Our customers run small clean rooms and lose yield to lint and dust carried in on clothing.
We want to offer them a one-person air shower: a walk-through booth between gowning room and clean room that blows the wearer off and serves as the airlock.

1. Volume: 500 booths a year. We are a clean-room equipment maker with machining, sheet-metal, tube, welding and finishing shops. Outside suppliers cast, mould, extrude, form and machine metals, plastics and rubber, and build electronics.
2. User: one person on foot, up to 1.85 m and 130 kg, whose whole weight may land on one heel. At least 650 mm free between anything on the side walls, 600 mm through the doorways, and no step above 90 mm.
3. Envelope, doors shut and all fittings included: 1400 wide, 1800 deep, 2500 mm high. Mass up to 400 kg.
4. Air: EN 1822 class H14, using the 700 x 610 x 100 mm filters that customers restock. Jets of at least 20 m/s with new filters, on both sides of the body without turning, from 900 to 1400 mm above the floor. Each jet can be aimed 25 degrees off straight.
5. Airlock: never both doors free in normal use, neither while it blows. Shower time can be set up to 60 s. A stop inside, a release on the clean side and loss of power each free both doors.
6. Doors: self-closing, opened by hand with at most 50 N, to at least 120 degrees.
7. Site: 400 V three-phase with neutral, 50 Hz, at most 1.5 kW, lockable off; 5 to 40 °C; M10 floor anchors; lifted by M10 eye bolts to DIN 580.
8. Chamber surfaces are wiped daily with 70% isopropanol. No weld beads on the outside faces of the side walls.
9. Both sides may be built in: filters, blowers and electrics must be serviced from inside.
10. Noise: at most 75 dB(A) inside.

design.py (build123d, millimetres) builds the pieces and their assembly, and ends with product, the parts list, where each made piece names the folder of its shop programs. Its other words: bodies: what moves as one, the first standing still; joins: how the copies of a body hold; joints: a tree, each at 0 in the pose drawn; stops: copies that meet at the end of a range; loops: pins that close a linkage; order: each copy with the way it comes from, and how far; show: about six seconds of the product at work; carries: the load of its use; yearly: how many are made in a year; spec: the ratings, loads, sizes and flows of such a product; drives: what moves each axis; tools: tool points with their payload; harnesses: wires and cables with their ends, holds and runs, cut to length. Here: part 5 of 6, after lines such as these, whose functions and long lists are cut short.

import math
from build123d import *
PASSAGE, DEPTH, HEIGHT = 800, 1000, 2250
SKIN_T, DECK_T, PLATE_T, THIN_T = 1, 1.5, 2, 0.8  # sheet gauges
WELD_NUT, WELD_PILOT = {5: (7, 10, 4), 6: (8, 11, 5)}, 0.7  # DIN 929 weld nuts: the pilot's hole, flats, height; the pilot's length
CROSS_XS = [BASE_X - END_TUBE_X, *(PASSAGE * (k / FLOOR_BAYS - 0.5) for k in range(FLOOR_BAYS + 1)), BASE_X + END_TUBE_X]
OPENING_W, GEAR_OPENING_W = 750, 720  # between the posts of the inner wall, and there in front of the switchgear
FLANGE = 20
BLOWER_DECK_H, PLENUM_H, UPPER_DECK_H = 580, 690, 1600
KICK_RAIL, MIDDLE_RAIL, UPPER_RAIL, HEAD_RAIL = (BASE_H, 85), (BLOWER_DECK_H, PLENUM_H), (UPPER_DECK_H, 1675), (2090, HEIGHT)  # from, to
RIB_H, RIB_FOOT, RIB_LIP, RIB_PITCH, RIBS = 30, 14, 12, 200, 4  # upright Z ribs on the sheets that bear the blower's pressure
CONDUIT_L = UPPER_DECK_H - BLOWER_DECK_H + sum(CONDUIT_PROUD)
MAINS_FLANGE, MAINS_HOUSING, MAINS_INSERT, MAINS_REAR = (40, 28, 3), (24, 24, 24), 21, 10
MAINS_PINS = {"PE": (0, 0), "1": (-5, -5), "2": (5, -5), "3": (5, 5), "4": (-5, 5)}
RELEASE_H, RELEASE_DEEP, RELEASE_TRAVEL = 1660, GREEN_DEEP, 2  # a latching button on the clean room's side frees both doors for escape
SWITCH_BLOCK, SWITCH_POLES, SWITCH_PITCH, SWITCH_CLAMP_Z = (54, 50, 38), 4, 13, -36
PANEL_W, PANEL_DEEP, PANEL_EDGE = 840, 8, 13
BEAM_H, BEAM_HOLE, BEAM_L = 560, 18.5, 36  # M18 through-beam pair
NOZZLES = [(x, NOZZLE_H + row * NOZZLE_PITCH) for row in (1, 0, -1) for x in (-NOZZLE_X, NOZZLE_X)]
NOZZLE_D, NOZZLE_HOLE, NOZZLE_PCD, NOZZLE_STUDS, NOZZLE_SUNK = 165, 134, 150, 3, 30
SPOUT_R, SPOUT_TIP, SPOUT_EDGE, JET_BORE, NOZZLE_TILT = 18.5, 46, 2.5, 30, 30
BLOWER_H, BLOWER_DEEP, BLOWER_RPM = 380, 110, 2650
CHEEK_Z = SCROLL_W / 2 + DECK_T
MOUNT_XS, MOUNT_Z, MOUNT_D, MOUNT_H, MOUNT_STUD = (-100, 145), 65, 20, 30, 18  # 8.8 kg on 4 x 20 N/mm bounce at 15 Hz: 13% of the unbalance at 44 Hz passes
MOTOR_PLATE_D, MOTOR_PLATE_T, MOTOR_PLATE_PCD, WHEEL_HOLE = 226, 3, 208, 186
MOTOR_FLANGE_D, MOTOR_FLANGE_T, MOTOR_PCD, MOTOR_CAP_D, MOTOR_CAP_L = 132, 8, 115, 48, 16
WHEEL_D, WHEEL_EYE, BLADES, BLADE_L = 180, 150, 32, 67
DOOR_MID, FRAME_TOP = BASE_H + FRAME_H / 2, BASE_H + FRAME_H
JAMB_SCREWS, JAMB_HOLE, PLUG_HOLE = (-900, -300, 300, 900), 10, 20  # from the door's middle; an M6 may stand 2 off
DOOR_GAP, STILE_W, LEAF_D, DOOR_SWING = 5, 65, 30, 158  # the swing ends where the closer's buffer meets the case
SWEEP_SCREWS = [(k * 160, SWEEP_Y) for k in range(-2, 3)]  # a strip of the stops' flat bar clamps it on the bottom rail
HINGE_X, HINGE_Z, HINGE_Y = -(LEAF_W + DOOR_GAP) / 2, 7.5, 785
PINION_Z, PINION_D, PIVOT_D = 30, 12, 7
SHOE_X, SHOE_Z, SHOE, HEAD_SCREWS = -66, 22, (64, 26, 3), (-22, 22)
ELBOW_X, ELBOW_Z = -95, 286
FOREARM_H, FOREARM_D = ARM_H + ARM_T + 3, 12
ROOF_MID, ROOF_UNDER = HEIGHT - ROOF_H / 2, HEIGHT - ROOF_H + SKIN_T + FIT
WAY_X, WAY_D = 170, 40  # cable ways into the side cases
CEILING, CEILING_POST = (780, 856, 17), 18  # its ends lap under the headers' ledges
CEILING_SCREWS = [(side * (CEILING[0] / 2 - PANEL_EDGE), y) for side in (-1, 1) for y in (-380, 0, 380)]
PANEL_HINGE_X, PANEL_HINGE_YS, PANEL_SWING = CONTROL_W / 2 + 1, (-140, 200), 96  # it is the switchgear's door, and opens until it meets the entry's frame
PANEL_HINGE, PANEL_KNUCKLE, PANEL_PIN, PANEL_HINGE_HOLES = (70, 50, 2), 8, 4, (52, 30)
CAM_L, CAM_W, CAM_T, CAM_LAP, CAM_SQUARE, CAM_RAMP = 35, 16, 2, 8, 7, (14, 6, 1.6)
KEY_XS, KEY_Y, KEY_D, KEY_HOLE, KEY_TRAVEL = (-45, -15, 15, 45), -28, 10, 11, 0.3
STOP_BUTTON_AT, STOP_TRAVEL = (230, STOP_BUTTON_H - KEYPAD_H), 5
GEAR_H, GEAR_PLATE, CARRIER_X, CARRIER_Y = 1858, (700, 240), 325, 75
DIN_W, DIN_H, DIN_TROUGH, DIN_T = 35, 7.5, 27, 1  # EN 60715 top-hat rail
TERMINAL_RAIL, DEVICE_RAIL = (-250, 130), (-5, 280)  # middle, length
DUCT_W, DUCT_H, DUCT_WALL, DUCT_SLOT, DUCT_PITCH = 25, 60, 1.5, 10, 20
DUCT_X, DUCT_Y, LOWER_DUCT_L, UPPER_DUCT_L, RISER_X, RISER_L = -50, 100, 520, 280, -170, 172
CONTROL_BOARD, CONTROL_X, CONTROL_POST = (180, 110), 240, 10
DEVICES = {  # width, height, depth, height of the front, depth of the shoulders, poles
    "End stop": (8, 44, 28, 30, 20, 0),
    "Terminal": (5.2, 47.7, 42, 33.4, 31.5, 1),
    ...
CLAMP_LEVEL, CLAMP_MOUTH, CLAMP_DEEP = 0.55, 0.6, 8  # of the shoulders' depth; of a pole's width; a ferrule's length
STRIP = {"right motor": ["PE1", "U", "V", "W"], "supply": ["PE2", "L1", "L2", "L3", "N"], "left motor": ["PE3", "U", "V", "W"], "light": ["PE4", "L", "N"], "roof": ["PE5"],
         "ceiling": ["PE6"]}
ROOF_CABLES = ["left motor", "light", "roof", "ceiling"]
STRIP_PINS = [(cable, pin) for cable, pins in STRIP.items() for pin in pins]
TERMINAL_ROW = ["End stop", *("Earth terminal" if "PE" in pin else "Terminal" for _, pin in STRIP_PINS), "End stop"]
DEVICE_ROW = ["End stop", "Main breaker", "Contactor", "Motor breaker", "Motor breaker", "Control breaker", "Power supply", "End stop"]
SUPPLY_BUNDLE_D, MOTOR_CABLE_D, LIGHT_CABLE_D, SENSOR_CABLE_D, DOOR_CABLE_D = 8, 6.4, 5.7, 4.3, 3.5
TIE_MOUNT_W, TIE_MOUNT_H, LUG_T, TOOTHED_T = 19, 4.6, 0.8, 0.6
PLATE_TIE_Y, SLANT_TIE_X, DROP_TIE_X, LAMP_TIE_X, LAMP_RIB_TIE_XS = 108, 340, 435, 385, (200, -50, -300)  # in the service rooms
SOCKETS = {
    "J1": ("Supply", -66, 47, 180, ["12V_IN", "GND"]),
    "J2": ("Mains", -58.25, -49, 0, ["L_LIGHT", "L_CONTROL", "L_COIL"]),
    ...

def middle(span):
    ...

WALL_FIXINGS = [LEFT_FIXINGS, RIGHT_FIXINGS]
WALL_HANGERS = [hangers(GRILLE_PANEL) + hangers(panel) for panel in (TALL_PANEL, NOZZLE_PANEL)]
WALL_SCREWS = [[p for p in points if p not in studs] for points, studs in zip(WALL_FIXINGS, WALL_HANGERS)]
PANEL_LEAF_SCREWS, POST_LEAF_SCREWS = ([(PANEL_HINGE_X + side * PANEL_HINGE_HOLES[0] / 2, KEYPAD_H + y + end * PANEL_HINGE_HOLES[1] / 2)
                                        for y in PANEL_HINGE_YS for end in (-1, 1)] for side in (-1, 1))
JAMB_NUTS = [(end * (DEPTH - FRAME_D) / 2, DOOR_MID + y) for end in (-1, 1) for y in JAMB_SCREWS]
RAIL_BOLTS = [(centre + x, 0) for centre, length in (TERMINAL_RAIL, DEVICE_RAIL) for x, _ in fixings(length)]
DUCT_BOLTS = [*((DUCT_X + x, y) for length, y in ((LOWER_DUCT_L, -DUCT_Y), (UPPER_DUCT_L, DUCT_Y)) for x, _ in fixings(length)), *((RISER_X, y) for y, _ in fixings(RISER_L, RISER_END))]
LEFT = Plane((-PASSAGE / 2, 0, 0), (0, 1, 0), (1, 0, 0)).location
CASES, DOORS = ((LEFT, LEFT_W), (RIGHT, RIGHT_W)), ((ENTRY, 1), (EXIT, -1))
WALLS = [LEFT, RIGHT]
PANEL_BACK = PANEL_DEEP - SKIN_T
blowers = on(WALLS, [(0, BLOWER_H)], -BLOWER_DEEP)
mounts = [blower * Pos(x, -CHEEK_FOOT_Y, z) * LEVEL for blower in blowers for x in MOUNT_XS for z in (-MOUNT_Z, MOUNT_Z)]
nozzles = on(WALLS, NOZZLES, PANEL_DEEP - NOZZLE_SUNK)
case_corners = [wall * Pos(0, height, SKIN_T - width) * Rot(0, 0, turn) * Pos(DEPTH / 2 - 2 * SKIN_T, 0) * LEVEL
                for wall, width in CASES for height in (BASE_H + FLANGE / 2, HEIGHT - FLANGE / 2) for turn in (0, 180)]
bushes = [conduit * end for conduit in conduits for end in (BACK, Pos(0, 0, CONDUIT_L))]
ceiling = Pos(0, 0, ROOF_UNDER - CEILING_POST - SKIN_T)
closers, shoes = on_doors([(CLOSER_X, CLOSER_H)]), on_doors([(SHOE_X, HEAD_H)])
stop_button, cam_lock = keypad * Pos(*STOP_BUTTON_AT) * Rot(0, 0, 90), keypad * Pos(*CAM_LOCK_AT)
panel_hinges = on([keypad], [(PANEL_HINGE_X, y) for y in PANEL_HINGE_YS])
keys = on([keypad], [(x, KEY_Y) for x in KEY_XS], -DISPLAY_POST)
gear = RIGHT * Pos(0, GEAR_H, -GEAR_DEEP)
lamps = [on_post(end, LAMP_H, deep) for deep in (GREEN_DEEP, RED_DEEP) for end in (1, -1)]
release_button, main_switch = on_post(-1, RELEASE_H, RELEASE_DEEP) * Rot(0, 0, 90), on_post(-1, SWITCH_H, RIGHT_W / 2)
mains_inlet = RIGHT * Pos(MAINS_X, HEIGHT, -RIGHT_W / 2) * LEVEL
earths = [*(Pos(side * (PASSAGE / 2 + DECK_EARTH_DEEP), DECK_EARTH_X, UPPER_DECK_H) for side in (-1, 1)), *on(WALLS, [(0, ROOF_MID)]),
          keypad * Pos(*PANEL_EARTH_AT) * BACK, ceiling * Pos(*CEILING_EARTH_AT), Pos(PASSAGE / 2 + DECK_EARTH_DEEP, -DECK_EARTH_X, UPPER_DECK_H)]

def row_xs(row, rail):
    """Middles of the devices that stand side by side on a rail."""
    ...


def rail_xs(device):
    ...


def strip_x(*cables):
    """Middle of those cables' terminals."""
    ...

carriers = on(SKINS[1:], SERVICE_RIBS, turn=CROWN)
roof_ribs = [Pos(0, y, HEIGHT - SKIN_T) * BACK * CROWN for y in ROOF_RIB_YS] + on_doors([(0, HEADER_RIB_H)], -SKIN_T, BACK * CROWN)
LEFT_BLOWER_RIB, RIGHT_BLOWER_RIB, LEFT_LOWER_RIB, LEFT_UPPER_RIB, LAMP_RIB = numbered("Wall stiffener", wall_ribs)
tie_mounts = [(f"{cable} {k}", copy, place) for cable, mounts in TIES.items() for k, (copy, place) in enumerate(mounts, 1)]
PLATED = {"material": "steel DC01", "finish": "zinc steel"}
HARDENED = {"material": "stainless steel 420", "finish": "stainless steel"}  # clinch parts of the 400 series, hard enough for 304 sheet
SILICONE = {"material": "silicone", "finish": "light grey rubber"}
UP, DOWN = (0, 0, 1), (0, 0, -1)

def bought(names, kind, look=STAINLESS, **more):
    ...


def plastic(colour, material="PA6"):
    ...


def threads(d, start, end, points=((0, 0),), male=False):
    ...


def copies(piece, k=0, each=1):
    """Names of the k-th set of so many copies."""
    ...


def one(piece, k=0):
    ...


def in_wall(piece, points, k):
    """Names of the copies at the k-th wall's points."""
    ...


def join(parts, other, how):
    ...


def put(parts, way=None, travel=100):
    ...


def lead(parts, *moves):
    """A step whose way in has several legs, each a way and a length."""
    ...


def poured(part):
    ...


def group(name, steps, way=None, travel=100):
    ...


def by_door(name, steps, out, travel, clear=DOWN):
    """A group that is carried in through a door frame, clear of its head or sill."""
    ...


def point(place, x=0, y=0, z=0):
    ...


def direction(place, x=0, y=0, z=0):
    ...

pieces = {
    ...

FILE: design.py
    **bought("Infill adhesive", "structural silicone adhesive, 14 ml", SILICONE, grams=16),
    **bought("Hole plug", "hole plug 20, flat", plastic("grey"), grams=1.3),
    **bought("Jamb shim", "slotted stainless shim 35 x 30 x 2", grams=13),

    **bought("Floor nut, Jamb nut, Roof nut, Seat nut", "hexagon weld nut DIN 929 M6, stainless", grams=3.2, threads=threads(6, -WELD_PILOT, WELD_NUT[6][2])),
    **bought("Deck nut", "hexagon weld nut DIN 929 M5, stainless", grams=2.2, threads=threads(5, -WELD_PILOT, WELD_NUT[5][2])),
    **bought("Outlet nut", "hexagon weld nut DIN 929 M5, steel", PLATED, grams=2.2, threads=threads(5, -WELD_PILOT, WELD_NUT[5][2])),
    **bought("Carrier nut", "CLINCH M5", HARDENED),
    **bought("Inlet nut, Plate nut", "CLINCH M4", PLATED),
    **bought("Panel standoff", "round weld nut M5, 14 x 7, stainless", grams=7.5, threads=threads(5, -WELD_PILOT, PANEL_BACK)),
    **bought("Hinge standoff", "round weld nut M5, 14 x 8, stainless", grams=8.6, threads=threads(5, -WELD_PILOT, PANEL_DEEP)),
    **bought("Ceiling standoff", "round weld nut M5, 14 x 18, stainless", grams=19, threads=threads(5, -WELD_PILOT, CEILING_POST)),
    **bought("Control standoff", "STANDOFF M3x10", PLATED),
    **bought("Display standoff", "STANDOFF M3x12", HARDENED),
    **bought("Floor bolt, Roof bolt", "ISO4017 M6x12"),
    **bought("Motor bolt", "ISO4017 M6x10"),
    **bought("Connector bolt", "ISO4017 M5x12"),
    **bought("Mount bolt", "ISO4017 M6x8"),
    **bought("Floor washer, Roof washer", "ISO7089 M6"),
    **bought("Mount washer", "serrated lock washer 6.4 x 10 x 1, stainless", grams=0.4),
    **bought("Motor plate washer", "ISO7089 M5"),
    **bought("Panel washer, Ceiling washer", "large or penny washer ISO7093 M5, 15 x 1, stainless", grams=1.2),
    **bought("Jamb washer", "large or penny washer ISO7093 M6, 18 x 1.6, stainless", grams=2.8),
    **bought("Earth washer", "toothed lock washer DIN 6797 A 5.3, stainless", grams=0.2),
    **bought("Panel screw, Carrier screw", "ISO7380 M5x8"),
    **bought("Panel hinge screw", "ISO7380 M5x10"),
    **bought("Hanger stud", "ISO4026 M5x16"),
    **bought("Hanger nut", "DIN1587 M5"),
    **bought("Ceiling screw, Head screw", "ISO7380 M5x12"),
    **bought("Closer screw", "ISO7380 M5x16"),
    **bought("Jamb screw", "ISO7380 M6x16"),
    **bought("Hinge screw", "ISO10642 M4x10"),
    **bought("Armature screw", "ISO10642 M6x20"),
    **bought("Wheel screw, Cam screw", "ISO7045 M4x6"),
    **bought("Inlet screw, Plate screw", "ISO7045 M4x8"),
    **bought("Magnet screw", "ISO7045 M4x10"),
    **bought("Board screw", "ISO7045 M3x6"),
    **bought("Lid screw", "ISO7045 M3x8"),
    **bought("Bead screw", "TAPPING 2.9x19"),
    **bought("Sweep screw", "TAPPING 2.9x9.5"),
    **bought("Clamp rod", "ROD M6x130"),
    **bought("Wing nut", "DIN315 M6"),
    **bought("Rod lock nut", "ISO4032 M6"),
    **bought("Motor plate nut", "ISO7040 M5"),
    **bought("Stand nut", "ISO7040 M6"),
    **bought("Earth nut, Panel hinge nut", "ISO4032 M5"),
    **bought("Nozzle nut, Grille nut", "ISO4032 M4"),
    **bought("Speaker nut, Lid nut", "ISO4032 M3"),
    **bought("Motor plate stud", "weld stud M5x12, steel", PLATED, grams=2, threads=threads(5, 1, 12, male=True)),
    **bought("Earth stud", "STUD M5x12", HARDENED),
    **bought("Nozzle stud", "weld stud M4x8, stainless", grams=0.9, threads=threads(4, 1, 8, male=True)),
    **bought("Speaker stud", "STUD M3x8", HARDENED),
    **bought("Grille stud", "STUD M4x8", HARDENED),
}
# Weld beads aren't drawn; they also close the trays' corners, so that no air passes the filter by
# A grommet's "press" is its groove snapped over the sheet; a clinch part's is the sheet flowing into its undercut
# The screws of blowers, nozzles, hinges, closers and locks, the hanger studs and the filters' rods are set with thread glue
bodies, joins, joints, stops, loops, drives = {"booth": []}, [], [], [], [], []


def stick_mounts(host):
    """Steps that stick the tie mounts on a copy, one for each of its faces."""
    faces = {}
    for k, (_, copy, place) in enumerate(tie_mounts):
        if copy == host:
            joins.append([one("Tie mount", k), host, "glue"])
            faces.setdefault(tuple(direction(place, z=1)), []).append(one("Tie mount", k))
    return [put(mounts, way, 30) for way, mounts in faces.items()]


def stick_wall_mounts(hosts, out):
    """Each goes in by the opening of its room, the blower's or the switchgear's."""
    steps = []
    for k, (_, copy, place) in enumerate(tie_mounts):
        if copy in hosts:
            _, y, z = point(place)
            joins.append([one("Tie mount", k), copy, "glue"])
            steps.append(lead(one("Tie mount", k), (direction(place, z=1), 30), ((0, -y, (BLOWER_H if z < BLOWER_DECK_H else GEAR_H) - z), 1), (out, 300)))
    return steps


def base():
    """Tube frame under the floor pan, TIG-welded."""
    rails, tubes, sleeves, nuts = copies("Base rail", 0, 2), copies("Cross tube", 0, len(CROSS_XS)), copies("Anchor sleeve", 0, 4), copies("Floor nut", 0, 8)
    joins.extend(join(nuts + rails + tubes + sleeves, "Floor pan-1", "weld") + join(tubes, rails[0], "weld") + join(tubes, rails[1], "weld"))
    return [put("Floor pan-1"), put(nuts, DOWN), put(rails, DOWN), put(tubes, DOWN), put(sleeves, DOWN)]


def fitted(sheet, inserts, way, travel=300):
    """Steps for a sheet on which nuts, standoffs and backings are welded while it is loose; an insert has its sheet and its side."""
    sides = {}
    for insert, host, side in inserts:
        if host == sheet:
            joins.append([insert, sheet, "weld"])
            sides.setdefault(side, []).append(insert)
    return group(f"fitted {sheet}", [put(sheet), *(put(some, side) for side, some in sides.items())], way, travel)


def side_case(k, side, way):
    """No seam is welded on a face that shows: the posts are bonded airtight on the outer wall's return flanges with structural acrylic, and the decks are bonded in.
    Ribs, seat, floor, foot and lid are spot-welded to those faces against a flat electrode, and sealed. TIG seams lie only inside and behind the wall panels."""
    out, back, right = (way, 0, 0), (-way, 0, 0), side == "Right"
    near, far, foot, lower, upper, lid, head = (one(f"{side} {name}") for name in ("entry post", "exit post", "foot", "blower deck", "upper deck", "lid", "head rail"))
    wall, floor, seat, stand = (one(name, k) for name in ("Outer wall", "Plenum floor", "Filter seat", "Blower stand"))
    studs, washers, nuts = ([one(f"Earth {name}", i) for i in ((1, 6) if right else (0,))] for name in ("stud", "washer", "nut"))
    tubes, plugs = [one("Conduit", k), one("Conduit", 2 + k)], copies("Conduit bush", k, 2) + copies("Small conduit bush", k, 2)
    rails = {one("Kick rail", k): KICK_RAIL, one("Middle rail", k): MIDDLE_RAIL, one("Upper rail", k): UPPER_RAIL, head: HEAD_RAIL}
    stiffeners, adhesives = copies("Plenum rib", k, RIBS), copies(f"{side} deck adhesive", 0, 2)
    corners, beads = copies("Corner sealant", k, len(case_corners) // 2), copies("Plenum sealant", k, 2)
    bosses, bridges = copies("Lifting boss", k, 2), copies(f"{side} lifting bridge", 0, 2)
    ribs = [copy for copy, _ in ((LEFT_BLOWER_RIB, LEFT_LOWER_RIB, LEFT_UPPER_RIB), (RIGHT_BLOWER_RIB, LAMP_RIB))[k]]
    plate_carriers = copies("Plate carrier", 0, len(carriers)) if right else []
    rests, guides = copies("Filter rest", k, 2), copies("Filter guide", k, 2)

    def on_inner_wall(parts, points, face):
        return [(part, (near if way * x < 0 else far) if abs(x) > OPENING_W / 2 else next(rail for rail, span in rails.items() if span[0] < y < span[1]), face)
                for part, (x, y) in zip(parts, points)]

    inserts = [*on_inner_wall(in_wall("Panel standoff", WALL_FIXINGS, k), WALL_FIXINGS[k], out), *on_inner_wall(copies("Jamb nut", k, len(JAMB_NUTS)), JAMB_NUTS, back),
               *((nut, host, face) for name, host, face in (("Seat nut", seat, back), ("Roof nut", head, back), ("Deck nut", lower, UP)) for nut in copies(name, k, 4))]
    if right:
        inserts += on_inner_wall(copies("Hinge standoff", 0, 4), POST_LEAF_SCREWS, out)
    else:
        inserts += [("Post backing-1", near, (0, 1, 0)), ("Post backing-2", far, (0, -1, 0))]
    for post in (near, far):
        joins.extend(join([foot, lower, upper, lid, floor, seat, *list(rails)[1:]], post, "weld") + join([wall, *adhesives], post, "glue"))
    for partition, adhesive in zip((lower, upper), adhesives):
        joins.extend(join(stiffeners, partition, "weld") + join([partition, wall], adhesive, "glue"))
    joins.extend(join(corners, wall, "glue") + join(beads, seat, "glue") + join(beads, floor, "glue"))
    joins.extend(join([foot, lid, *stiffeners, *ribs], wall, "weld") + join([floor, upper, *rests, *guides], seat, "weld")
                 + join(rests, guides[0], "weld") + join(rests, guides[1], "weld")
                 + join([lower, floor], one("Middle rail", k), "weld") + join(upper, one("Upper rail", k), "weld") + join(lid, head, "weld")
                 + join([stand, one("Kick rail", k)], foot, "weld") + join(tubes, lower, "weld") + join(tubes, upper, "weld") + join(bridges + bosses, lid, "weld")
                 + join(plugs[:2], tubes[0], "press") + join(plugs[2:], tubes[1], "press") + join(studs, upper, "press"))
    joins.extend([boss, bridge, "weld"] for boss, bridge in zip(bosses, bridges))
    build, fit = fitted(lower, inserts, out)
    steps = [put(wall), put(stiffeners, out), build, lead(fit["put"], (DOWN, 2 * FLANGE), (out, 300)), *group(f"{side} upper deck", [put(upper), put(studs, DOWN)], out, 300),
             put(tubes, UP, 1800), put(ribs, out, 300)]
    for i, carrier in enumerate(plate_carriers):
        joins.extend(join(copies("Carrier nut", i, 2), carrier, "press") + join(carrier, wall, "weld"))
        steps += group(f"carrier {i + 1}", [put(carrier), put(copies("Carrier nut", i, 2), back)], out, 300)
    steps += [*fitted(seat, inserts, out), put(rests, out, 300), put(guides, out, 300), put(floor, out, 300),
              *group(f"{side} foot", [put(stand), put(foot, DOWN)], out, 300), *group(f"{side} lid", [put(lid), put(bridges, DOWN), put(bosses, DOWN)], UP),
              *fitted(near, inserts, (0, -1, 0)), *fitted(far, inserts, (0, 1, 0)), *(step for rail in rails for step in fitted(rail, inserts, out)),
              *map(poured, adhesives + corners + beads),
              put(plugs[::2], DOWN, 30), put(plugs[1::2], UP, 30), *stick_wall_mounts([*ribs, *plate_carriers, near, far, upper], out), put(washers, UP, 150), put(nuts, UP, 150)]
    return [*group(f"{side} case", steps, UP, 300), *(lead(copies(f"Floor {name}", k, 4), (UP, 100), (out, 300)) for name in ("washer", "bolt"))]


def roof():
    """Stiffeners are spot-welded under the top and behind both headers before liners and sides close the shell."""
    sides, ribs = copies("Roof side", 0, 2), copies("Roof stiffener", 0, len(roof_ribs))
    liners, grommets, inward = ["Entry header liner-1", "Exit header liner-1"], copies("Lead grommet", 0, 2), [(0, 1, 0), (0, -1, 0)]
    joins.extend(join(sides + ribs + liners, "Roof shell-1", "weld"))
    shell = [put("Roof shell-1"), put(ribs, (1, 0, 0), PASSAGE), *map(put, liners, inward)]
    for k, side, way in SIDES:
        stud, standoffs, outside = one("Earth stud", 2 + k), copies("Ceiling standoff", k, len(CEILING_SCREWS) // 2), (-way, 0, 0)
        joins.extend(join(liners + standoffs, sides[k], "weld") + join(stud, sides[k], "press") + join(grommets[k], liners[k], "press"))
        shell += group(f"{side} roof side", [put(sides[k]), put(stud, outside), put(standoffs, DOWN)], outside)
    steps = group("roof", [*shell, *map(put, grommets, inward), *(step for rib in ribs for step in stick_mounts(rib))], UP, 300)
    for k, way in enumerate((1, -1)):
        joins.extend(join(copies("Way grommet", k, 2), sides[k], "press"))
        steps += [lead(copies(name, k, each), ((way, 0, 0), 200), (DOWN, 400)) for name, each in (("Roof washer", 4), ("Roof bolt", 4), ("Way grommet", 2))]
        steps += [put(one(name, 2 + k), (way, 0, 0)) for name in ("Earth washer", "Earth nut")]
    return steps


def blower(k, side, way):
    """Scroll and wheel are welded, then plated; the wheel goes in on its motor plate. The blower is lowered on its stand, and the connector bolted in last."""
    out, back, name = (way, 0, 0), (-way, 0, 0), f"{side.lower()} blower"
    wrap, front, rear, flange, sleeve, inlet, plate, stator, rotor, disc, ring = (one(piece, k) for piece in (
        "Scroll wrap", "Inlet cheek", "Motor cheek", "Outlet flange", "Connector sleeve", "Inlet ring", "Motor plate", "Motor stator", "Motor rotor", "Wheel disc", "Wheel ring"))
    vanes, screws, studs, nuts = copies("Wheel vane", k, BLADES), copies("Wheel screw", k, 6), copies("Motor plate stud", k, 4), copies("Inlet nut", k, 4)
    joins.extend(join([front, rear, flange], wrap, "weld") + join([front, rear], flange, "weld") + join(studs, rear, "weld") + join(nuts, front, "press")
                 + join(copies("Outlet nut", k, 4), flange, "weld") + join(vanes, disc, "weld") + join(vanes, ring, "weld"))
    bodies[f"{name} wheel"] = [rotor, disc, ring, *vanes, *screws]
    joints.append({"name": name, "type": "hinge", "on": "booth", "moves": f"{name} wheel", "at": point(blowers[k]), "axis": out})
    drives.append({"joint": name, "by": [stator, rotor], "rated": 1.98, "peak": 4, "speed": 6 * BLOWER_RPM, "brake": False})
    runner = [put([stator, rotor]), put(plate, back), put(copies("Motor bolt", k, 4), back),
              *group(f"{name} wheel", [put(disc), put(vanes, out), put(ring, out)], out), put(screws, out)]
    scroll = [put(rear), put(studs, back), put(wrap, out), *group(f"{name} cheek", [put(front), put(nuts, back)], out),
              *group(f"{name} flange", [put(flange), put(copies("Outlet nut", k, 4), DOWN)], UP),
              *group(f"{name} runner", runner, back, 150), put(copies("Motor plate washer", k, 4), back), put(copies("Motor plate nut", k, 4), back),
              put(inlet, out), put(one("Inlet guard", k), out), put(copies("Inlet screw", k, 4), out),
              put(copies("Rubber mount", k, 4), DOWN), put(copies("Mount washer", k, 4), UP, 20), put(copies("Mount bolt", k, 4), UP, 20)]
    bolt_ways = [(lift, (0, end * way, 0)) for lift in (UP, DOWN) for end in (-1, 1)]
    return [{"group": name, "steps": scroll}, lead(f"@{name}", (UP, MOUNT_STUD + 2), (out, 400)), lead(copies("Stand nut", k, 4), (DOWN, 25), (out, 400)),
            put([sleeve, *copies("Connector flange", k, 2)], out, 400),
            *(lead(copies("Connector bolt", 4 * k + i, 2), (lift, 14), (aside, 40), (out, 400)) for i, (lift, aside) in enumerate(bolt_ways))]


def hepa(k, side, way):
    """The pack is potted into its frame with polyurethane, and each filter scanned to EN 1822; two bars press the gasket on the seat, as far as the sleeves let them."""
    out = (way, 0, 0)
    pack, gasket, longs, shorts = one("Filter pack", k), one("Filter gasket", k), copies("Filter long bar", k, 2), copies("Filter short bar", k, 2)
    pottings = copies("Filter potting", k, 2)
    joins.extend(join(pottings + shorts, pack, "glue") + join(longs + shorts, gasket, "glue") + join(longs, shorts[0], "glue") + join(longs, shorts[1], "glue"))
    joins.extend([potting, bar, "glue"] for potting, bar in zip(pottings, longs))
    joins.append([longs[0], one("Filter rest", 2 * k), "rests"])  # it stands on the lower angle, and the bars clamp it with 1400 N
    frame = [put(pack), put(shorts[0], (0, -way, 0)), put(shorts[1], (0, way, 0)), put(longs[0], DOWN), put(longs[1], UP),
             *map(poured, pottings), put(gasket, (-way, 0, 0))]
    return [put(copies("Clamp rod", k, 4), out, 300), put(copies("Rod lock nut", k, 4), out, 300), put(copies("Clamp sleeve", k, 4), out, 300),
            *group(f"{side} filter", frame, out, 300), put(copies("Clamp bar", k, 2), out, 200), put(copies("Wing nut", k, 4), out, 200)]


def wall_panels(k, side, way):
    out, back, count = (way, 0, 0), (-way, 0, 0), len(NOZZLES)
    panel, grille, rails = one(f"{side} nozzle panel"), one("Grille panel", k), [one("Prefilter ledge", k), one("Prefilter rail", k)]
    panel_gaskets = [copies("Cross gasket", k, 2), copies("Nozzle panel gasket", k, 2)]
    if side == "Left":
        panel_gaskets += [copies("Cross gasket", 2, 2), copies("Service gasket", 0, 2)]
    grille_gaskets = copies("Grille cross gasket", k, 2), copies("Grille gasket", k, 2)
    joins.extend(join(sum(panel_gaskets, []), panel, "glue") + join(sum(grille_gaskets, []), grille, "glue") + join(copies("Grille stud", k, 4), grille, "press"))
    ribs, angles = copies("Panel rib", k, RIBS), copies("Panel angle", k, 2)  # TIG-welded to a ladder, which is spot-welded on against a flat electrode
    joins.extend(join(ribs + angles, panel, "weld") + join(ribs, angles[0], "weld") + join(ribs, angles[1], "weld"))
    steps = [put(panel), *group(f"{side} ladder", [put(angles[1]), put(ribs, UP), put(angles[0], UP)], back)]
    for i in range(k * count, (k + 1) * count):
        name, dish, ball, studs = f"nozzle {i + 1}", one("Nozzle dish", i), one("Nozzle ball", i), copies("Nozzle stud", i, NOZZLE_STUDS)
        joins.extend(join(studs, dish, "weld"))
        bodies[name] = [ball]
        joints.append({"name": name, "type": "ball", "on": "booth", "moves": name, "at": point(nozzles[i]), "axis": out,
                       "range": [-NOZZLE_TILT, NOZZLE_TILT], "holds_by": [one("Nozzle liner", len(nozzles) + i), ball]})
        steps += group(f"dish {i + 1}", [put(dish), put(studs, back)], out)
    steps += [put(copies(piece, which, each), back) for piece, which, each in (
        ("Nozzle liner", k, count), ("Nozzle ball", k, count), ("Nozzle liner", 2 + k, count), ("Wave washer", k, count),
        ("Nozzle ring", k, count), ("Nozzle nut", k, count * NOZZLE_STUDS))]
    steps += [put(strips, back) for strips in panel_gaskets]
    prefilter = [one("Prefilter frame", k), one("Prefilter mat", k)]
    joins.append([prefilter[0], rails[0], "rests"])
    return [*into_wall("Hanger stud", WALL_HANGERS, k, way), *by_door(f"{side} nozzle panel", steps, out, 200),
            *by_door(f"{side} grille", [put(grille), put(copies("Grille stud", k, 4), out), put(prefilter, back), put(rails, back), put(copies("Grille nut", k, 4), back),
                                        *(put(strips, back) for strips in grille_gaskets), put(one("Beam sensor", k), out), put(one("Sensor nut", k), back)], out, 200, UP)]


def into_wall(piece, points, k, way):
    parts = in_wall(piece, points, k)
    half = len(parts) // 2
    return [lead(some, ((way, 0, 0), 200), (clear, 200)) for some, clear in ((parts[:half], UP), (parts[half:], DOWN))]


def panel_screwing(k, side, way):
    return [step for piece, points in (("Panel washer", WALL_FIXINGS), ("Hanger nut", WALL_HANGERS), ("Panel screw", WALL_SCREWS)) for step in into_wall(piece, points, k, way)]


def switchgear():
    out, back = (-1, 0, 0), (1, 0, 0)
    count, row = len(RAIL_BOLTS + DUCT_BOLTS), TERMINAL_ROW + DEVICE_ROW
    nuts, posts = copies("Plate nut", 0, count), copies("Control standoff", 0, 6)
    devices = [[one(piece, row[:k].count(name)) for piece in (name, f"{name} clamp") if piece in pieces] for k, name in enumerate(row)]
    joins.extend(join(nuts + posts, "Mounting plate-1", "press") + join(copies("End stop", 0, 2), "Short din rail-1", "clamp") + join(copies("End stop", 1, 2), "Din rail-1", "clamp"))
    plate = [put("Mounting plate-1"), put(nuts, back), put(posts, back), put(["Short din rail-1", "Din rail-1", "Lower duct-1", "Upper duct-1", "Riser duct-1"], out),
             put(copies("Plate screw", 0, count), out), *(put(device, (0, 1, 0), 200) for device in devices[:len(TERMINAL_ROW)][::-1]),
             *(put(device, (0, -1, 0), 550) for device in devices[len(TERMINAL_ROW):]), *stick_mounts("Mounting plate-1"),
             put("Control board-1", out), put(copies("Board screw", 0, 6), out), put(["Lower duct cover-1", "Upper duct cover-1", "Riser duct cover-1"], out)]
    steps = [put("Mains inlet-1", UP), put(copies("Lid screw", 0, 2), UP), lead(copies("Lid nut", 0, 2), (DOWN, 380), (out, 400))]
    fronts = [[one("Lamp body", i), lens] for i, lens in enumerate(copies("Green lens", 0, 2) + copies("Red lens", 0, 2))]
    joins.extend([lens, body, "press"] for body, lens in fronts)
    fronts += [["Release button body-1", "Release button lens-1"], ["Main switch plate-1", "Main switch grip-1"]]

    def from_inside(part, place):
        return lead(part, (direction(place, z=-1), 200), (UP, GEAR_H - place.position.Z), (out, 500))

    for i, (front, place) in enumerate(zip(fronts, (*lamps, release_button, main_switch))):
        steps += [put(front, direction(place, z=1)), from_inside(one("Ring nut", i), place)]
    steps += [from_inside("Release button contacts-1", release_button), from_inside("Main switch contacts-1", main_switch)]
    bodies["release button"], bodies["main switch"] = ["Release button lens-1"], ["Main switch grip-1"]
    joints.extend([
        {"name": "door release", "type": "slide", "on": "booth", "moves": "release button", "at": point(release_button), "axis": direction(release_button, z=-1),
         "range": [0, RELEASE_TRAVEL]},  # it latches, and a second push frees it
        {"name": "main switch", "type": "hinge", "on": "booth", "moves": "main switch", "at": point(main_switch), "axis": direction(main_switch, z=1),
         "range": [0, 90], "holds_by": fronts[-1]}])
    stops.append({"joint": "main switch", "at": 90, "between": fronts[-1]})
    return [*steps, *by_door("switchgear", plate, out, 400), put(copies("Carrier screw", 0, 4), out, 400)]


def control_panel():
    """The switchgear's door is fitted out on the bench, and hung by its hinges' screws."""
    out, back, panel, door = (-1, 0, 0), (1, 0, 0), "Control panel-1", "control panel"
    studs, posts, switches = [*copies("Speaker stud", 0, 4), "Earth stud-5"], copies("Display standoff", 0, 6), copies("Key switch", 0, 4)
    seals, lock = [copies("Control cross seal", 0, 2), copies("Control upright seal", 0, 2)], ["Cam lock barrel-1", "Cam lock plug-1"]
    joins.extend(join(studs + posts, panel, "press") + join([panel, "Display window-1"], "Fascia-1", "glue") + join(sum(seals, []), panel, "glue")
                 + join(switches, "Display board-1", "solder"))
    bodies[door] = [panel, *studs, *posts, *switches, *sum(seals, []), "Fascia-1", "Display window-1", "Display board-1", *copies("Board screw", 1, 6),
                    "Speaker-1", *copies("Speaker nut", 0, 4), "Earth washer-5", "Earth nut-5", "Stop button body-1", "Ring nut-7", "Stop button contacts-1",
                    lock[0], "Cam lock nut-1", *copies("Panel hinge door leaf", 0, 2), *copies("Panel hinge screw", 0, 4), *copies("Panel hinge nut", 0, 4),
                    *(one("Tie mount", k) for k, (_, copy, _) in enumerate(tie_mounts) if copy == panel)]
    cam = ["Lock cam-1", "Cam washer-1", "Cam screw-1"]
    bodies["cam lock"], bodies["stop button"] = [lock[1], *cam], ["Stop button head-1"]
    joints.extend([
        {"name": door, "type": "hinge", "on": "booth", "moves": door, "at": point(panel_hinges[0], z=PANEL_KNUCKLE / 2), "axis": UP, "range": [0, PANEL_SWING],
         "after": {"cam lock": 90}, "holds_by": [cam[0], "Right exit post-1"]},
        {"name": "cam lock", "type": "hinge", "on": door, "moves": "cam lock", "at": point(cam_lock), "axis": out, "range": [0, 90], "holds_by": lock},
        {"name": "emergency stop", "type": "slide", "on": door, "moves": "stop button", "at": point(stop_button), "axis": back,
         "range": [0, STOP_TRAVEL]}])  # it latches, and a twist frees it
    board = [put("Display board-1")]
    for i, name in enumerate(("time key", "light key", "shower key", "halt key")):
        bodies[name] = [one("Key cap", i)]
        joints.append({"name": name, "type": "slide", "on": door, "moves": name, "at": point(keys[i]), "axis": back, "range": [0, KEY_TRAVEL]})
        board.append(put([switches[i], one("Key cap", i)], out))
    steps = [put(panel), put(studs + posts, out), *(put([one("Panel hinge door leaf", i), one("Panel hinge post leaf", i)], out) for i in range(2)),
             put(copies("Panel hinge screw", 0, 4), out), put(copies("Panel hinge nut", 0, 4), back),
             put(lock, out), put("Cam lock nut-1", back), *(put(parts, back) for parts in cam + seals),
             put("Fascia-1", out), put("Display window-1", back), *group("display", board, back),
             put(copies("Board screw", 1, 6), back), put("Speaker-1", back), put(copies("Speaker nut", 0, 4), back), put("Earth washer-5", back), put("Earth nut-5", back),
             put(["Stop button body-1", "Stop button head-1"], out), put("Ring nut-7", back), put("Stop button contacts-1", back), *stick_mounts(panel)]
    return [{"group": door, "steps": steps}, lead(f"@{door}", ((0, -1, 0), CAM_LAP + 2), (out, 200), (DOWN, 200)),
            lead(copies("Panel hinge screw", 1, 4), (out, 200), (DOWN, 200))]


def ceiling_tray():
    """The tray passes a door frame tilted, is swung up, and is sealed all round."""
    joins.extend(join("Ceiling light-1", "Ceiling tray-1", "snap") + join("Earth stud-6", "Ceiling tray-1", "press")
                 + join(["Ceiling tray-1", *copies("Roof side", 0, 2), "Entry header liner-1", "Exit header liner-1"], "Ceiling sealant-1", "glue"))
    steps = [put("Ceiling tray-1"), put("Earth stud-6", DOWN), put("Ceiling light-1", DOWN), put("Earth washer-6", UP), put("Earth nut-6", UP),
             *stick_mounts("Ceiling tray-1"), *stick_mounts("Ceiling light-1")]
    swing = {"at": point(ceiling, -CEILING[0] / 2 - 50, 0, -8), "axis": (0, 1, 0), "angle": 33}
    return [{"group": "ceiling", "steps": steps}, {**lead("@ceiling", ((0.6, 0, -1), 100), (DOWN, 200)), "turn": swing},
            *(lead(copies(piece, k, len(CEILING_SCREWS) // 2), (DOWN, 100), ((way, 0, 0), 200)) for piece in ("Ceiling washer", "Ceiling screw") for k, _, way in SIDES),
            poured("Ceiling sealant-1")]


def door_set(k, end, way):
    """Steps for the frame, and for the leaf. Mitres are TIG-welded and ground."""
    # Backing plates and the spacers' far ends are plug-welded through the tube's wall and ground; the filled holes aren't drawn
    out, back, left, right, name = (0, way, 0), (0, -way, 0), (-1, 0, 0), (1, 0, 0), f"{end.lower()} door"
    first, second = (way, 0, 0), (-way, 0, 0)  # toward the first and the second of a pair of uprights
    door, hand = DOORS[k]
    head, hinge_stile, lock_stile, top, mid = (one(f"{end} {piece}") for piece in ("head", "hinge stile", "lock stile", "top rail", "mid rail"))
    hinge_jamb, lock_jamb, sill, bottom, pane, skin, core, lining = (one(piece, k) for piece in (
        "Hinge jamb", "Lock jamb", "Sill", "Bottom rail", "Pane", "Outer skin", "Door core", "Inner skin"))
    up_stops, up_beads, cross_beads, up_glazing, cross_glazing, up_inner, cross_inner = (copies(piece, k, 2) for piece in (
        "Upright stop", "Outer upright bead", "Outer cross bead", "Upright glazing seal", "Cross glazing seal", "Inner upright bead", "Inner cross bead"))
    head_stop, head_seal, lip, strip, *up_seals = (one(piece, k) for piece in ("Cross stop", "Cross seal", "Door sweep", "Sweep strip", "Left upright seal", "Upright seal"))
    strip_screws = copies("Sweep screw", k, len(SWEEP_SCREWS))
    jamb_plates, stile_plates = copies("Hinge backing", k, 2), copies("Hinge backing", 2 + k, 2)
    head_plates, rail_plates = [one("Head backing", k), one("Head backing", 2 + k)], [one("Closer backing", k), one("Armature backing", k)]
    handles = [(one("Handle", k), back), ("Handle-3", out) if end == "Exit" else ("Finger pull-1", DOWN)]
    spacers, adhesive = copies("Handle spacer", k, 2), one("Infill adhesive", k)
    bead_screws = [(copies("Bead screw", 2 * k, 3), second), (copies("Bead screw", 2 * k + 1, 3), first),
                   (copies("Bead screw", 6 + 2 * k, 2), UP), (copies("Bead screw", 7 + 2 * k, 2), DOWN)]
    pins, pivot = copies("Hinge pin", k, 2), {"at": point(door, hand * HINGE_X, DOOR_MID, HINGE_Z), "axis": (0, 0, way)}
    pad, armature, armature_screw, buffer = (one(piece, k) for piece in ("Armature pad", "Armature", "Armature screw", "Door buffer"))
    guide_pins = copies("Guide pin", k, 2)
    closer, pinion, arm, forearm, shoe = (one(f"Closer {piece}", k) for piece in ("body", "pinion", "arm", "forearm", "shoe"))

    for upright in (hinge_jamb, lock_jamb):
        joins.extend(join([head, sill], upright, "weld"))
    for upright in (hinge_stile, lock_stile):
        joins.extend(join([top, mid, bottom], upright, "weld"))
    for stop, seal, member in zip([*up_stops, head_stop], [*up_seals, head_seal], [hinge_jamb, lock_jamb][::hand] + [head]):
        joins.extend([[stop, member, "weld"], [seal, stop, "glue"]])
    joins.extend([bar, member, "weld"] for bar, member in zip(up_beads + cross_beads, [hinge_stile, lock_stile][::hand] + [mid, top]))
    joins.extend([pin, leaf, "press"] for pin, leaf in zip(pins, copies("Hinge frame leaf", k, 2)))
    joins.extend(join(jamb_plates, hinge_jamb, "weld") + join(stile_plates, hinge_stile, "weld") + join(head_plates, head, "weld") + join(rail_plates, top, "weld")
                 + join([*spacers, handles[1][0]], mid, "weld") + join(spacers, handles[0][0], "weld")
                 + join([hinge_stile, lock_stile, mid, bottom, skin], adhesive, "glue") + join([hinge_stile, lock_stile, mid, bottom, core], lining, "glue")
                 + join(skin, core, "glue") + join(guide_pins, armature, "press") + join(buffer, closer, "glue")
                 + join(up_glazing + cross_glazing, pane, "glue") + join([one("Reed switch", k), one("Snap bush", k)], head, "snap") + join(one("Reed magnet", k), top, "snap"))

    bodies[name] = [hinge_stile, lock_stile, top, mid, bottom, pane, skin, core, lining, adhesive, *spacers, closer, buffer, one("Reed magnet", k),
                    pad, armature, armature_screw, *guide_pins, *stile_plates, *rail_plates, lip, strip, *strip_screws,
                    *up_beads, *cross_beads, *up_glazing, *cross_glazing, *up_inner, *cross_inner, *(handle for handle, _ in handles),
                    *(screw for screws, _ in bead_screws for screw in screws), *copies("Hinge door leaf", k, 2), *copies("Hinge screw", 2 + k, 8), *copies("Closer screw", k, 4)]
    bodies[f"{name} arm"], bodies[f"{name} forearm"] = [pinion, arm], [forearm]
    joints.extend([
        {"name": name, "type": "hinge", "on": "booth", "moves": name, **pivot, "range": [0, DOOR_SWING], "holds_by": [closer, pinion]},  # its spring swings the leaf shut
        {"name": f"{name} arm", "type": "hinge", "on": name, "moves": f"{name} arm", "at": point(closers[k], z=PINION_Z), "axis": UP},
        {"name": f"{name} forearm", "type": "hinge", "on": "booth", "moves": f"{name} forearm", "at": point(door, hand * SHOE_X, FOREARM_H, SHOE_Z), "axis": UP}])
    stops.append({"joint": name, "at": DOOR_SWING, "between": [buffer, one(f"Left {end.lower()} post")]})
    loops.append({"between": [f"{name} arm", f"{name} forearm"], "at": point(door, hand * ELBOW_X, FOREARM_H, ELBOW_Z), "axis": UP})

    frame = [put(hinge_jamb), put(jamb_plates[0], DOWN, 400), put(jamb_plates[1], UP, 400),
             *group(f"{name} head", [put(head), put(head_plates[0], left, 500), put(head_plates[1], right, 500)], UP),
             put(sill, DOWN), put(lock_jamb, right), put(up_stops, back), put(head_stop, back), put(up_seals, out), put(head_seal, out),
             *group(f"{name} lock", [put(one("Lock bracket", k)), put(one("Lock magnet", k), DOWN), put(copies("Magnet screw", k, 2), UP)], back),
             put(copies("Head screw", 2 + k, 2), back), put(copies("Hinge frame leaf", k, 2), right), put(copies("Hinge screw", k, 8), right), put(one("Snap bush", k), UP)]
    leaf = [put(hinge_stile), put(stile_plates[0], DOWN, 400), put(stile_plates[1], UP, 400),
            *group(f"{name} top rail", [put(top), put(rail_plates[0], left, 500), put(rail_plates[1], right, 500)], UP),
            put(bottom, DOWN), put(mid, right), put(lock_stile, right), put(up_beads, out), put(cross_beads, out), put(spacers, back), *(put(handle, side) for handle, side in handles),
            *group(f"{name} panel", [put(skin), put(core, back), put(lining, back)], back), poured(adhesive),
            *group(f"{name} pane", [put(pane), put(up_glazing[0], first), put(up_glazing[1], second), put(cross_glazing[0], DOWN), put(cross_glazing[1], UP)], back),
            put(up_inner, back), put(cross_inner, back), *(put(screws, side) for screws, side in bead_screws), put(one("Reed magnet", k), UP),
            put(pad, back), *group(f"{name} armature", [put(armature), put(guide_pins, out)], back), put(armature_screw, back),
            put(lip, back), put(strip, back), put(strip_screws, back),
            put(copies("Hinge door leaf", k, 2), left), put(copies("Hinge screw", 2 + k, 8), left)]
    steps = [*group(f"{name} frame", frame, out, 200), *(put(copies("Jamb shim", i, len(JAMB_SCREWS)), out) for i in (k, 3 - k))]  # shims are picked to suit the gap
    for i, side in enumerate((second, first)):
        plugs = copies("Hole plug", 2 * k + i, len(JAMB_SCREWS))
        joins.extend(join(plugs, [hinge_jamb, lock_jamb][::hand][i], "snap"))
        steps += [*(put(copies(piece, 2 * k + i, len(JAMB_SCREWS)), side) for piece in ("Jamb washer", "Jamb screw")), put(plugs, side)]
    build, hang = group(f"{name} leaf", leaf, out, 200)
    return steps, [put(one("Reed switch", k), DOWN), build, {**hang, "turn": {**pivot, "angle": 90}}, put(pins, UP, 150),  # the leaf is hung open
                   put([closer, pinion, arm, forearm, shoe], out), put(copies("Closer screw", k, 4) + copies("Head screw", k, 2), out, 20), put(buffer, out)]


def sealing():
    """Silicone is gunned into the joints between floor, cases, roof and door frames."""
    for (k, side, _), end in zip(SIDES, ("Entry", "Exit")):
        joins.extend(join([one("Floor sealant", k), one("Frame sealant", k)], "Floor pan-1", "glue") + join(one("Floor sealant", k), one("Kick rail", k), "glue")
                     + join(one("Frame sealant", k), one(f"{end} header liner"), "glue") + join([one(f"{side} head rail"), one("Roof side", k)], one("Roof sealant", k), "glue")
                     + join([one(f"{end} head"), "Roof shell-1"], one("Gap sealant", k), "glue"))
    return [poured(copy) for name in ("Gap", "Frame", "Floor", "Roof") for copy in copies(f"{name} sealant", 0, 2)]


SIDES = ((0, "Left", 1), (1, "Right", -1))
(entry_frame, entry_leaf), (exit_frame, exit_leaf) = door_set(0, "Entry", -1), door_set(1, "Exit", 1)
order = [
    *base(),
    *(step for side in SIDES for step in side_case(*side)),
    *roof(),
    *(step for side in SIDES for step in blower(*side)),
    *entry_frame,
    *exit_frame,
    *sealing(),
    *switchgear(),
    *ceiling_tray(),
    *(step for side in SIDES for step in hepa(*side) + wall_panels(*side)),
    *control_panel(),
    *(step for side in SIDES for step in panel_screwing(*side)),
    *entry_leaf,
    *exit_leaf,
]


# Wiring: mains take the roof's ways and the conduits at the exit end, signals those at the entry end

WIRED = "Carrier screw-1"  # the field cables are laid once the switchgear is in
EARTH, PHASES = "green-yellow", ("brown", "black", "grey")
BOND = f"2.5 mm2 {EARTH}"
TOP, BOTTOM = 1, -1
DOWN_CONDUIT = ["head bush", CONDUIT_L - 5, "foot bush"]


def wire_end(copy, by, place, at, out, row=None, **more):
    return {"on": copy, "by": by, "at": point(place, *at), "out": direction(place, *out), **({"row": direction(place, *row)} if row else {}), **more}


def socket(ref, **more):
    return {"board": "Control board-1", "ref": ref, **more}


def clamps(copy, xs, side):
    """Ferrules in the upper or lower clamps of rail devices; xs gives each pin's place along the rail."""
    _, height, _, _, shoulder, _ = DEVICES[copy.rpartition("-")[0]]
    y, z = side * height / 2, DIN_H + CLAMP_LEVEL * shoulder
    return wire_end(copy, "ferrule", gear, (sum(xs.values()) / len(xs), y, z), (0, side, 0), (1, 0, 0), pins={pin: point(gear, x, y, z) for pin, x in xs.items()})


def device_end(device, k, pins, side):
    width, *_, poles = DEVICES[device]
    return clamps(one(device, k), {pin: rail_xs(device)[k] + (i - (poles - 1) / 2) * width / poles for i, pin in enumerate(pins) if pin}, side)


def strip_end(cables, side, pins=None):
    slots = {pin: k for k, (name, pin) in enumerate(STRIP_PINS, 1) if name in cables and pin in (pins or STRIP[name])}
    k = sorted(slots.values())[-2:][0]
    return clamps(one(TERMINAL_ROW[k], TERMINAL_ROW[:k].count(TERMINAL_ROW[k])), {pin: row_xs(TERMINAL_ROW, TERMINAL_RAIL)[i] for pin, i in slots.items()}, side)


def earth_lug(k, out):
    return {"on": one("Earth stud", k), "by": "ring M5", "at": point(earths[k], z=SKIN_T + TOOTHED_T), "out": out, "row": direction(earths[k], z=1)}


def mounts_of(route):
    return [(name, one("Tie mount", k), place) for k, (name, _, place) in enumerate(tie_mounts) if name.rpartition(" ")[0] == route]


def tied(route, *across):
    """Holds on a route's tie mounts, for the bundle's diameter at each; the last one given goes on."""
    return {name: {"tie": copy, "at": point(place, z=TIE_MOUNT_H + across[min(k, len(across) - 1)] / 2), "along": direction(place, 1)}
            for k, (name, copy, place) in enumerate(mounts_of(route))}


def in_conduit(k):
    piece = "Conduit bush" if k < 2 else "Small conduit bush"
    return {name: {"by": one(piece, 2 * (k % 2) + i), "at": point(bushes[2 * k + i], z=-3.5), "along": DOWN} for i, name in enumerate(("foot bush", "head bush"))}


def fork(place, at, along):
    return {"at": point(place, *at), "along": direction(place, *along)}


def cable(kind, d, start, finish, cores):
    return {"kind": kind, "d": d, "from": start, "to": finish, "cores": cores}


def harness(name, ends, holds, runs, after=WIRED, **conductors):
    return {"name": name, "after": after, "ends": ends, "holds": holds, "runs": runs, **conductors}


def switch_clamps(pins, side):
    y = side * SWITCH_BLOCK[1] / 2
    return wire_end("Main switch contacts-1", "ferrule", main_switch, (0, y, SWITCH_CLAMP_Z), (0, side, 0), (1, 0, 0),
                    pins={pin: point(main_switch, (i - (SWITCH_POLES - 1) / 2) * SWITCH_PITCH, y, SWITCH_CLAMP_Z) for i, pin in enumerate(pins)})

def supply_wires():
    """The earth goes straight to its terminal; what stays live ahead of the main switch has a yellow sleeve."""
    pins = {pin: point(mains_inlet, x, y, -MAINS_REAR) for pin, (x, y) in MAINS_PINS.items()}
    ends = {"X0": wire_end("Mains inlet-1", "ferrule", mains_inlet, (0, 0, -MAINS_REAR), (0, 0, -1), (1, 0, 0), pins=pins),
            "Q0 in": switch_clamps("135N", TOP), "Q0 out": switch_clamps("246N", BOTTOM), "X1": strip_end(["supply"], TOP)}
    holds = {"fan-out": fork(mains_inlet, (0, 0, -70), (0, 0, -1))} | tied("mains", SUPPLY_BUNDLE_D) | tied("switched", SUPPLY_BUNDLE_D) | tied("supply", SUPPLY_BUNDLE_D)
    runs = [["X0", 57, "fan-out", 250, "supply 1", 82, "X1"], {"via": ["fan-out", 330, "mains 1", 195, "Q0 in"], "cover": "yellow sleeve"},
            {"via": ["Q0 out", 230, point(main_switch, -45, -95, -25), "switched 1", 201, "switched 2", 405, point(gear, -380, 260, 15), "supply 1"], "cover": "ties"}]
    wires = [["PE", "X0.PE", "X1.PE2", f"1.5 mm2 {EARTH}"]]
    for line, pin, above, below, colour, amps in zip(("L1", "L2", "L3", "N"), "1234", "135N", "246N", (*PHASES, "blue"), (2.9, 2.6, 2.6, 0.3)):
        wires += [[f"{line}_IN", f"X0.{pin}", f"Q0 in.{above}", f"1.5 mm2 {colour}", amps], [line, f"Q0 out.{below}", f"X1.{line}", f"1.5 mm2 {colour}", amps]]
    return harness("Supply", ends, holds, runs, wires=wires)


def plate_wiring():
    """Single wires in the ducts, laid on the bench; each row of clamps is reached through the nearest slot."""
    # Two wires in one clamp share a twin ferrule
    ends = {f"X1 {name}": strip_end([name], BOTTOM, pins[1:]) for name, pins in STRIP.items() if pins[1:]}
    for name, device, k, upper, lower in (("Q1", "Main breaker", 0, ["1", "3", "5", "N"], ["2", "4", "6", "N"]), ("KM1", "Contactor", 0, ["1", "3", "5", "", "A1"], ["2", "4", "6", "", "A2"]),
                                          ("Q2", "Motor breaker", 0, "135", "246"), ("Q3", "Motor breaker", 1, "135", "246"), ("Q4", "Control breaker", 0, "1", "2")):
        ends |= {f"{name} in": device_end(device, k, upper, TOP), f"{name} out": device_end(device, k, lower, BOTTOM)}
    ends |= {"T1 in": device_end("Power supply", 0, "NL", BOTTOM), "J2": socket("J2")}
    wires = [["N", "X1 supply.N", "Q1 in.N", "1.5 mm2 blue", 0.3], ["L1_MAIN", "KM1 in.1", "Q4 in.1", "1.5 mm2 brown", 0.3],
             ["L_CONTROL", "Q4 out.2", "T1 in.L", "0.75 mm2 red", 0.15], ["L_CONTROL", "Q4 out.2", "J2.2", "0.75 mm2 red", 0.15],
             ["L_COIL", "J2.3", "KM1 in.A1", "0.75 mm2 red", 0.03], ["L_LIGHT", "J2.1", "X1 light.L", "0.75 mm2 red", 0.1],
             ["N_MAIN", "Q1 out.N", "KM1 out.A2", "0.75 mm2 blue", 0.2], ["N_MAIN", "KM1 out.A2", "T1 in.N", "0.75 mm2 blue", 0.15],
             ["N_MAIN", "Q1 out.N", "X1 light.N", "0.75 mm2 blue", 0.1]]
    for line, phase, above, below, colour in zip(("L1", "L2", "L3"), "UVW", "135", "246", PHASES):
        size = f"1.5 mm2 {colour}"
        wires += [[line, f"X1 supply.{line}", f"Q1 in.{above}", size, 2.9], [f"{line}_MAIN", f"Q1 out.{below}", f"KM1 in.{above}", size, 2.9],
                  [f"{line}_FANS", f"KM1 out.{below}", f"Q2 in.{above}", size, 2.6], [f"{line}_FANS", f"Q2 in.{above}", f"Q3 in.{above}", size, 1.3],
                  [f"{phase}_LEFT", f"Q2 out.{below}", f"X1 left motor.{phase}", size, 1.3], [f"{phase}_RIGHT", f"Q3 out.{below}", f"X1 right motor.{phase}", size, 1.3]]
    holds, ways, runs, level = {}, {}, [], DUCT_H / 2
    spots = {name: (gear.inverse() * Pos(*end["at"])).position for name, end in ends.items() if "at" in end} | {"J2": Vector(CONTROL_X + SOCKETS["J2"][1], SOCKETS["J2"][2])}
    for side, duct in ((BOTTOM, "Lower"), (TOP, "Upper")):
        slots = {name: DUCT_PITCH * round(spot.X / DUCT_PITCH) for name, spot in spots.items() if spot.Y * side > 0}
        xs = sorted([RISER_X, *slots.values()])[1:-1]
        holds |= {f"{duct} {x}": fork(gear, (x, side * DUCT_Y, level), (1, 0, 0)) for x in xs}
        runs += [{"via": [f"{duct} {a}", b - a, f"{duct} {b}"], "dressed": True, "in": f"{duct} duct-1"} for a, b in zip(xs, xs[1:])]
        for name, x in (*slots.items(), (duct, RISER_X)):
            nearest = min(max(x, xs[0]), xs[-1])
            ways[name] = [f"{duct} {nearest}", *[point(gear, x, side * DUCT_Y, level)] * (x != nearest), point(gear, x, side * (DUCT_Y - DUCT_W), level)]
    runs += [{"via": [*ways[name], name], "dressed": True} for name in ends]
    runs.append({"via": ways["Lower"] + ways["Upper"][::-1], "dressed": True, "in": "Riser duct-1"})
    return harness("Plate", ends, holds, runs, "Board screw-1", wires=wires)


def board_supply():
    ends = {"T1 out": device_end("Power supply", 0, ["V+", "V-"], TOP), "J1": socket("J1")}
    return harness("Board supply", ends, {}, [{"via": ["T1 out", 105, "J1"], "cover": "twisted"}], "Board screw-1",
                   wires=[["12V_IN", "T1 out.V+", "J1.1", "0.5 mm2 red", 1], ["GND", "T1 out.V-", "J1.2", "0.5 mm2 black", 1]])


def motor_cable(side, start, finish, first, second):
    nets = ["PE", *(f"{phase}_{side.upper()}" for phase in "UVW")]
    return cable("4x0.75 cable", MOTOR_CABLE_D, start, finish, [list(core) for core in zip(nets, first, second, (EARTH, *PHASES), (0, 1.3, 1.3, 1.3))])


def motor_plug(side, out, **more):
    """One half of the pair at which a blower parts from its cable; the pair is tied on a mount."""
    [(_, copy, place)] = mounts_of(f"{side} plug")
    return wire_end(copy, "Mini-Fit 2x2", place, (0, 0, TIE_MOUNT_H + 5), (-out, 0, 0), (0, 1, 0), **more)


def motor_lead(k, side, way):
    name = side.lower()
    ends = {"plug": motor_plug(name, -1, mates=f"{('Roof mains', 'Right motor')[k]}.plug"),
            "motor": wire_end(one("Motor stator", k), "lead", blowers[k], (way * MOTOR_CAP_D / 2, 0, -CHEEK_Z - middle((MOTOR_PLATE_T, MOTOR_CAP_L))), (way, 0, 0))}
    return harness(f"{side} motor lead", ends, tied(f"{name} lead", MOTOR_CABLE_D), [["plug", 70, f"{name} lead 1", 205, "motor"]],
                   cables=[motor_cable(name, "plug", "motor", "1234", "1234")])


def right_motor():
    ends = {"X1": strip_end(["right motor"], TOP), "plug": motor_plug("right", 1)}
    run = ["X1", 82, "right motor 1", 243, "right motor 2", 151, "right motor 3", 155, *DOWN_CONDUIT, 250, "right motor 4", 70, "plug"]
    return harness("Right motor", ends, tied("right motor", MOTOR_CABLE_D) | in_conduit(1), [run], cables=[motor_cable("right", "X1", "plug", STRIP["right motor"], "1234")])


def roof_mains():
    """The left motor, the light, and the earth of roof, ceiling and left case. Tray and light each come down on a slack loop, and hang by a tie."""
    ends = {**{f"X1 {name}": strip_end([name], TOP) for name in ROOF_CABLES}, "plug": motor_plug("left", 1),
            "light": wire_end("Ceiling light-1", "spring", ceiling, (-45, 0, 25), (-1, 0, 0), (0, 1, 0), pitch=5, after="@ceiling"),
            "roof right": earth_lug(3, (0, 1, 0)), "roof left": earth_lug(2, (0, 1, 0)), "left case": earth_lug(0, (-1, 0, 0)), "ceiling": earth_lug(5, (0, 1, 0))}
    holds = tied("roof mains", 12, 12, 12, MOTOR_CABLE_D) | tied("left motor", 10, MOTOR_CABLE_D) | tied("ceiling", 8.5, LIGHT_CABLE_D) | in_conduit(0)
    holds |= {name: fork(Pos(0, WAY_X, ROOF_MID), (side * (PASSAGE / 2 - 15), 0, 0), (-1, 0, 0)) for name, side in (("left way", -1), ("right way", 1))}
    holds["fan-out"] = fork(gear, (strip_x(*ROOF_CABLES), PLATE_TIE_Y - 20, TIE_MOUNT_H + 6), (0, 1, 0))
    runs = [*([f"X1 {name}", 65, "fan-out"] for name in ROOF_CABLES), ["fan-out", 20, "roof mains 1"],
            {"via": ["roof mains 1", 395, "right way", 119, "roof mains 2", 271, "roof mains 3"], "cover": "ties"},
            ["roof mains 3", 271, "roof mains 4", 120, "left way"], {"via": ["left way", 405, "left motor 1"], "cover": "ties"},
            ["left motor 1", 186, "left motor 2", 143, *DOWN_CONDUIT, 240, "left motor 3", 70, "plug"],
            {"via": ["roof mains 3", 480, point(ceiling, -220, 260, 40), "ceiling 1"], "cover": "ties"}, ["ceiling 1", 125, "ceiling"],
            ["ceiling 1", 340, point(ceiling, -200, -90, 25), "ceiling 2", 40, "light"],
            ["roof right", 180, "right way"], ["roof left", 180, "left way"], ["left motor 1", 410, point(LEFT, 330, 1780, -155), "left case"]]
    cores = [["L_LIGHT", "L", "1", "brown", 0.1], ["N_MAIN", "N", "2", "blue", 0.1], ["PE", "PE4", "3", EARTH, 0]]
    bonds = [["PE", "X1 roof.PE5", "roof right.1", BOND], ["PE", "roof left.1", "left case.1", BOND], ["PE", "X1 ceiling.PE6", "ceiling.1", BOND]]
    return harness("Roof mains", ends, holds, runs, wires=bonds,
                   cables=[motor_cable("left", "X1 left motor", "plug", STRIP["left motor"], "1234"), cable("3x0.75 cable", LIGHT_CABLE_D, "X1 light", "light", cores)])


def case_earth():
    ends = {"X1": strip_end(STRIP, BOTTOM, ["PE1"]), "stud": earth_lug(1, (1, 0, 0))}
    return harness("Case earth", ends, {}, [["X1", 300, point(gear, -295, -80, 80), "stud"]], wires=[["PE", "X1.PE1", "stud.1", BOND]])


def beam_plug(k):
    return wire_end(one("Beam sensor", k), "M8 3", WALLS[k], (0, BEAM_H, PANEL_DEEP - BEAM_L), (0, 0, -1), (1, 0, 0))
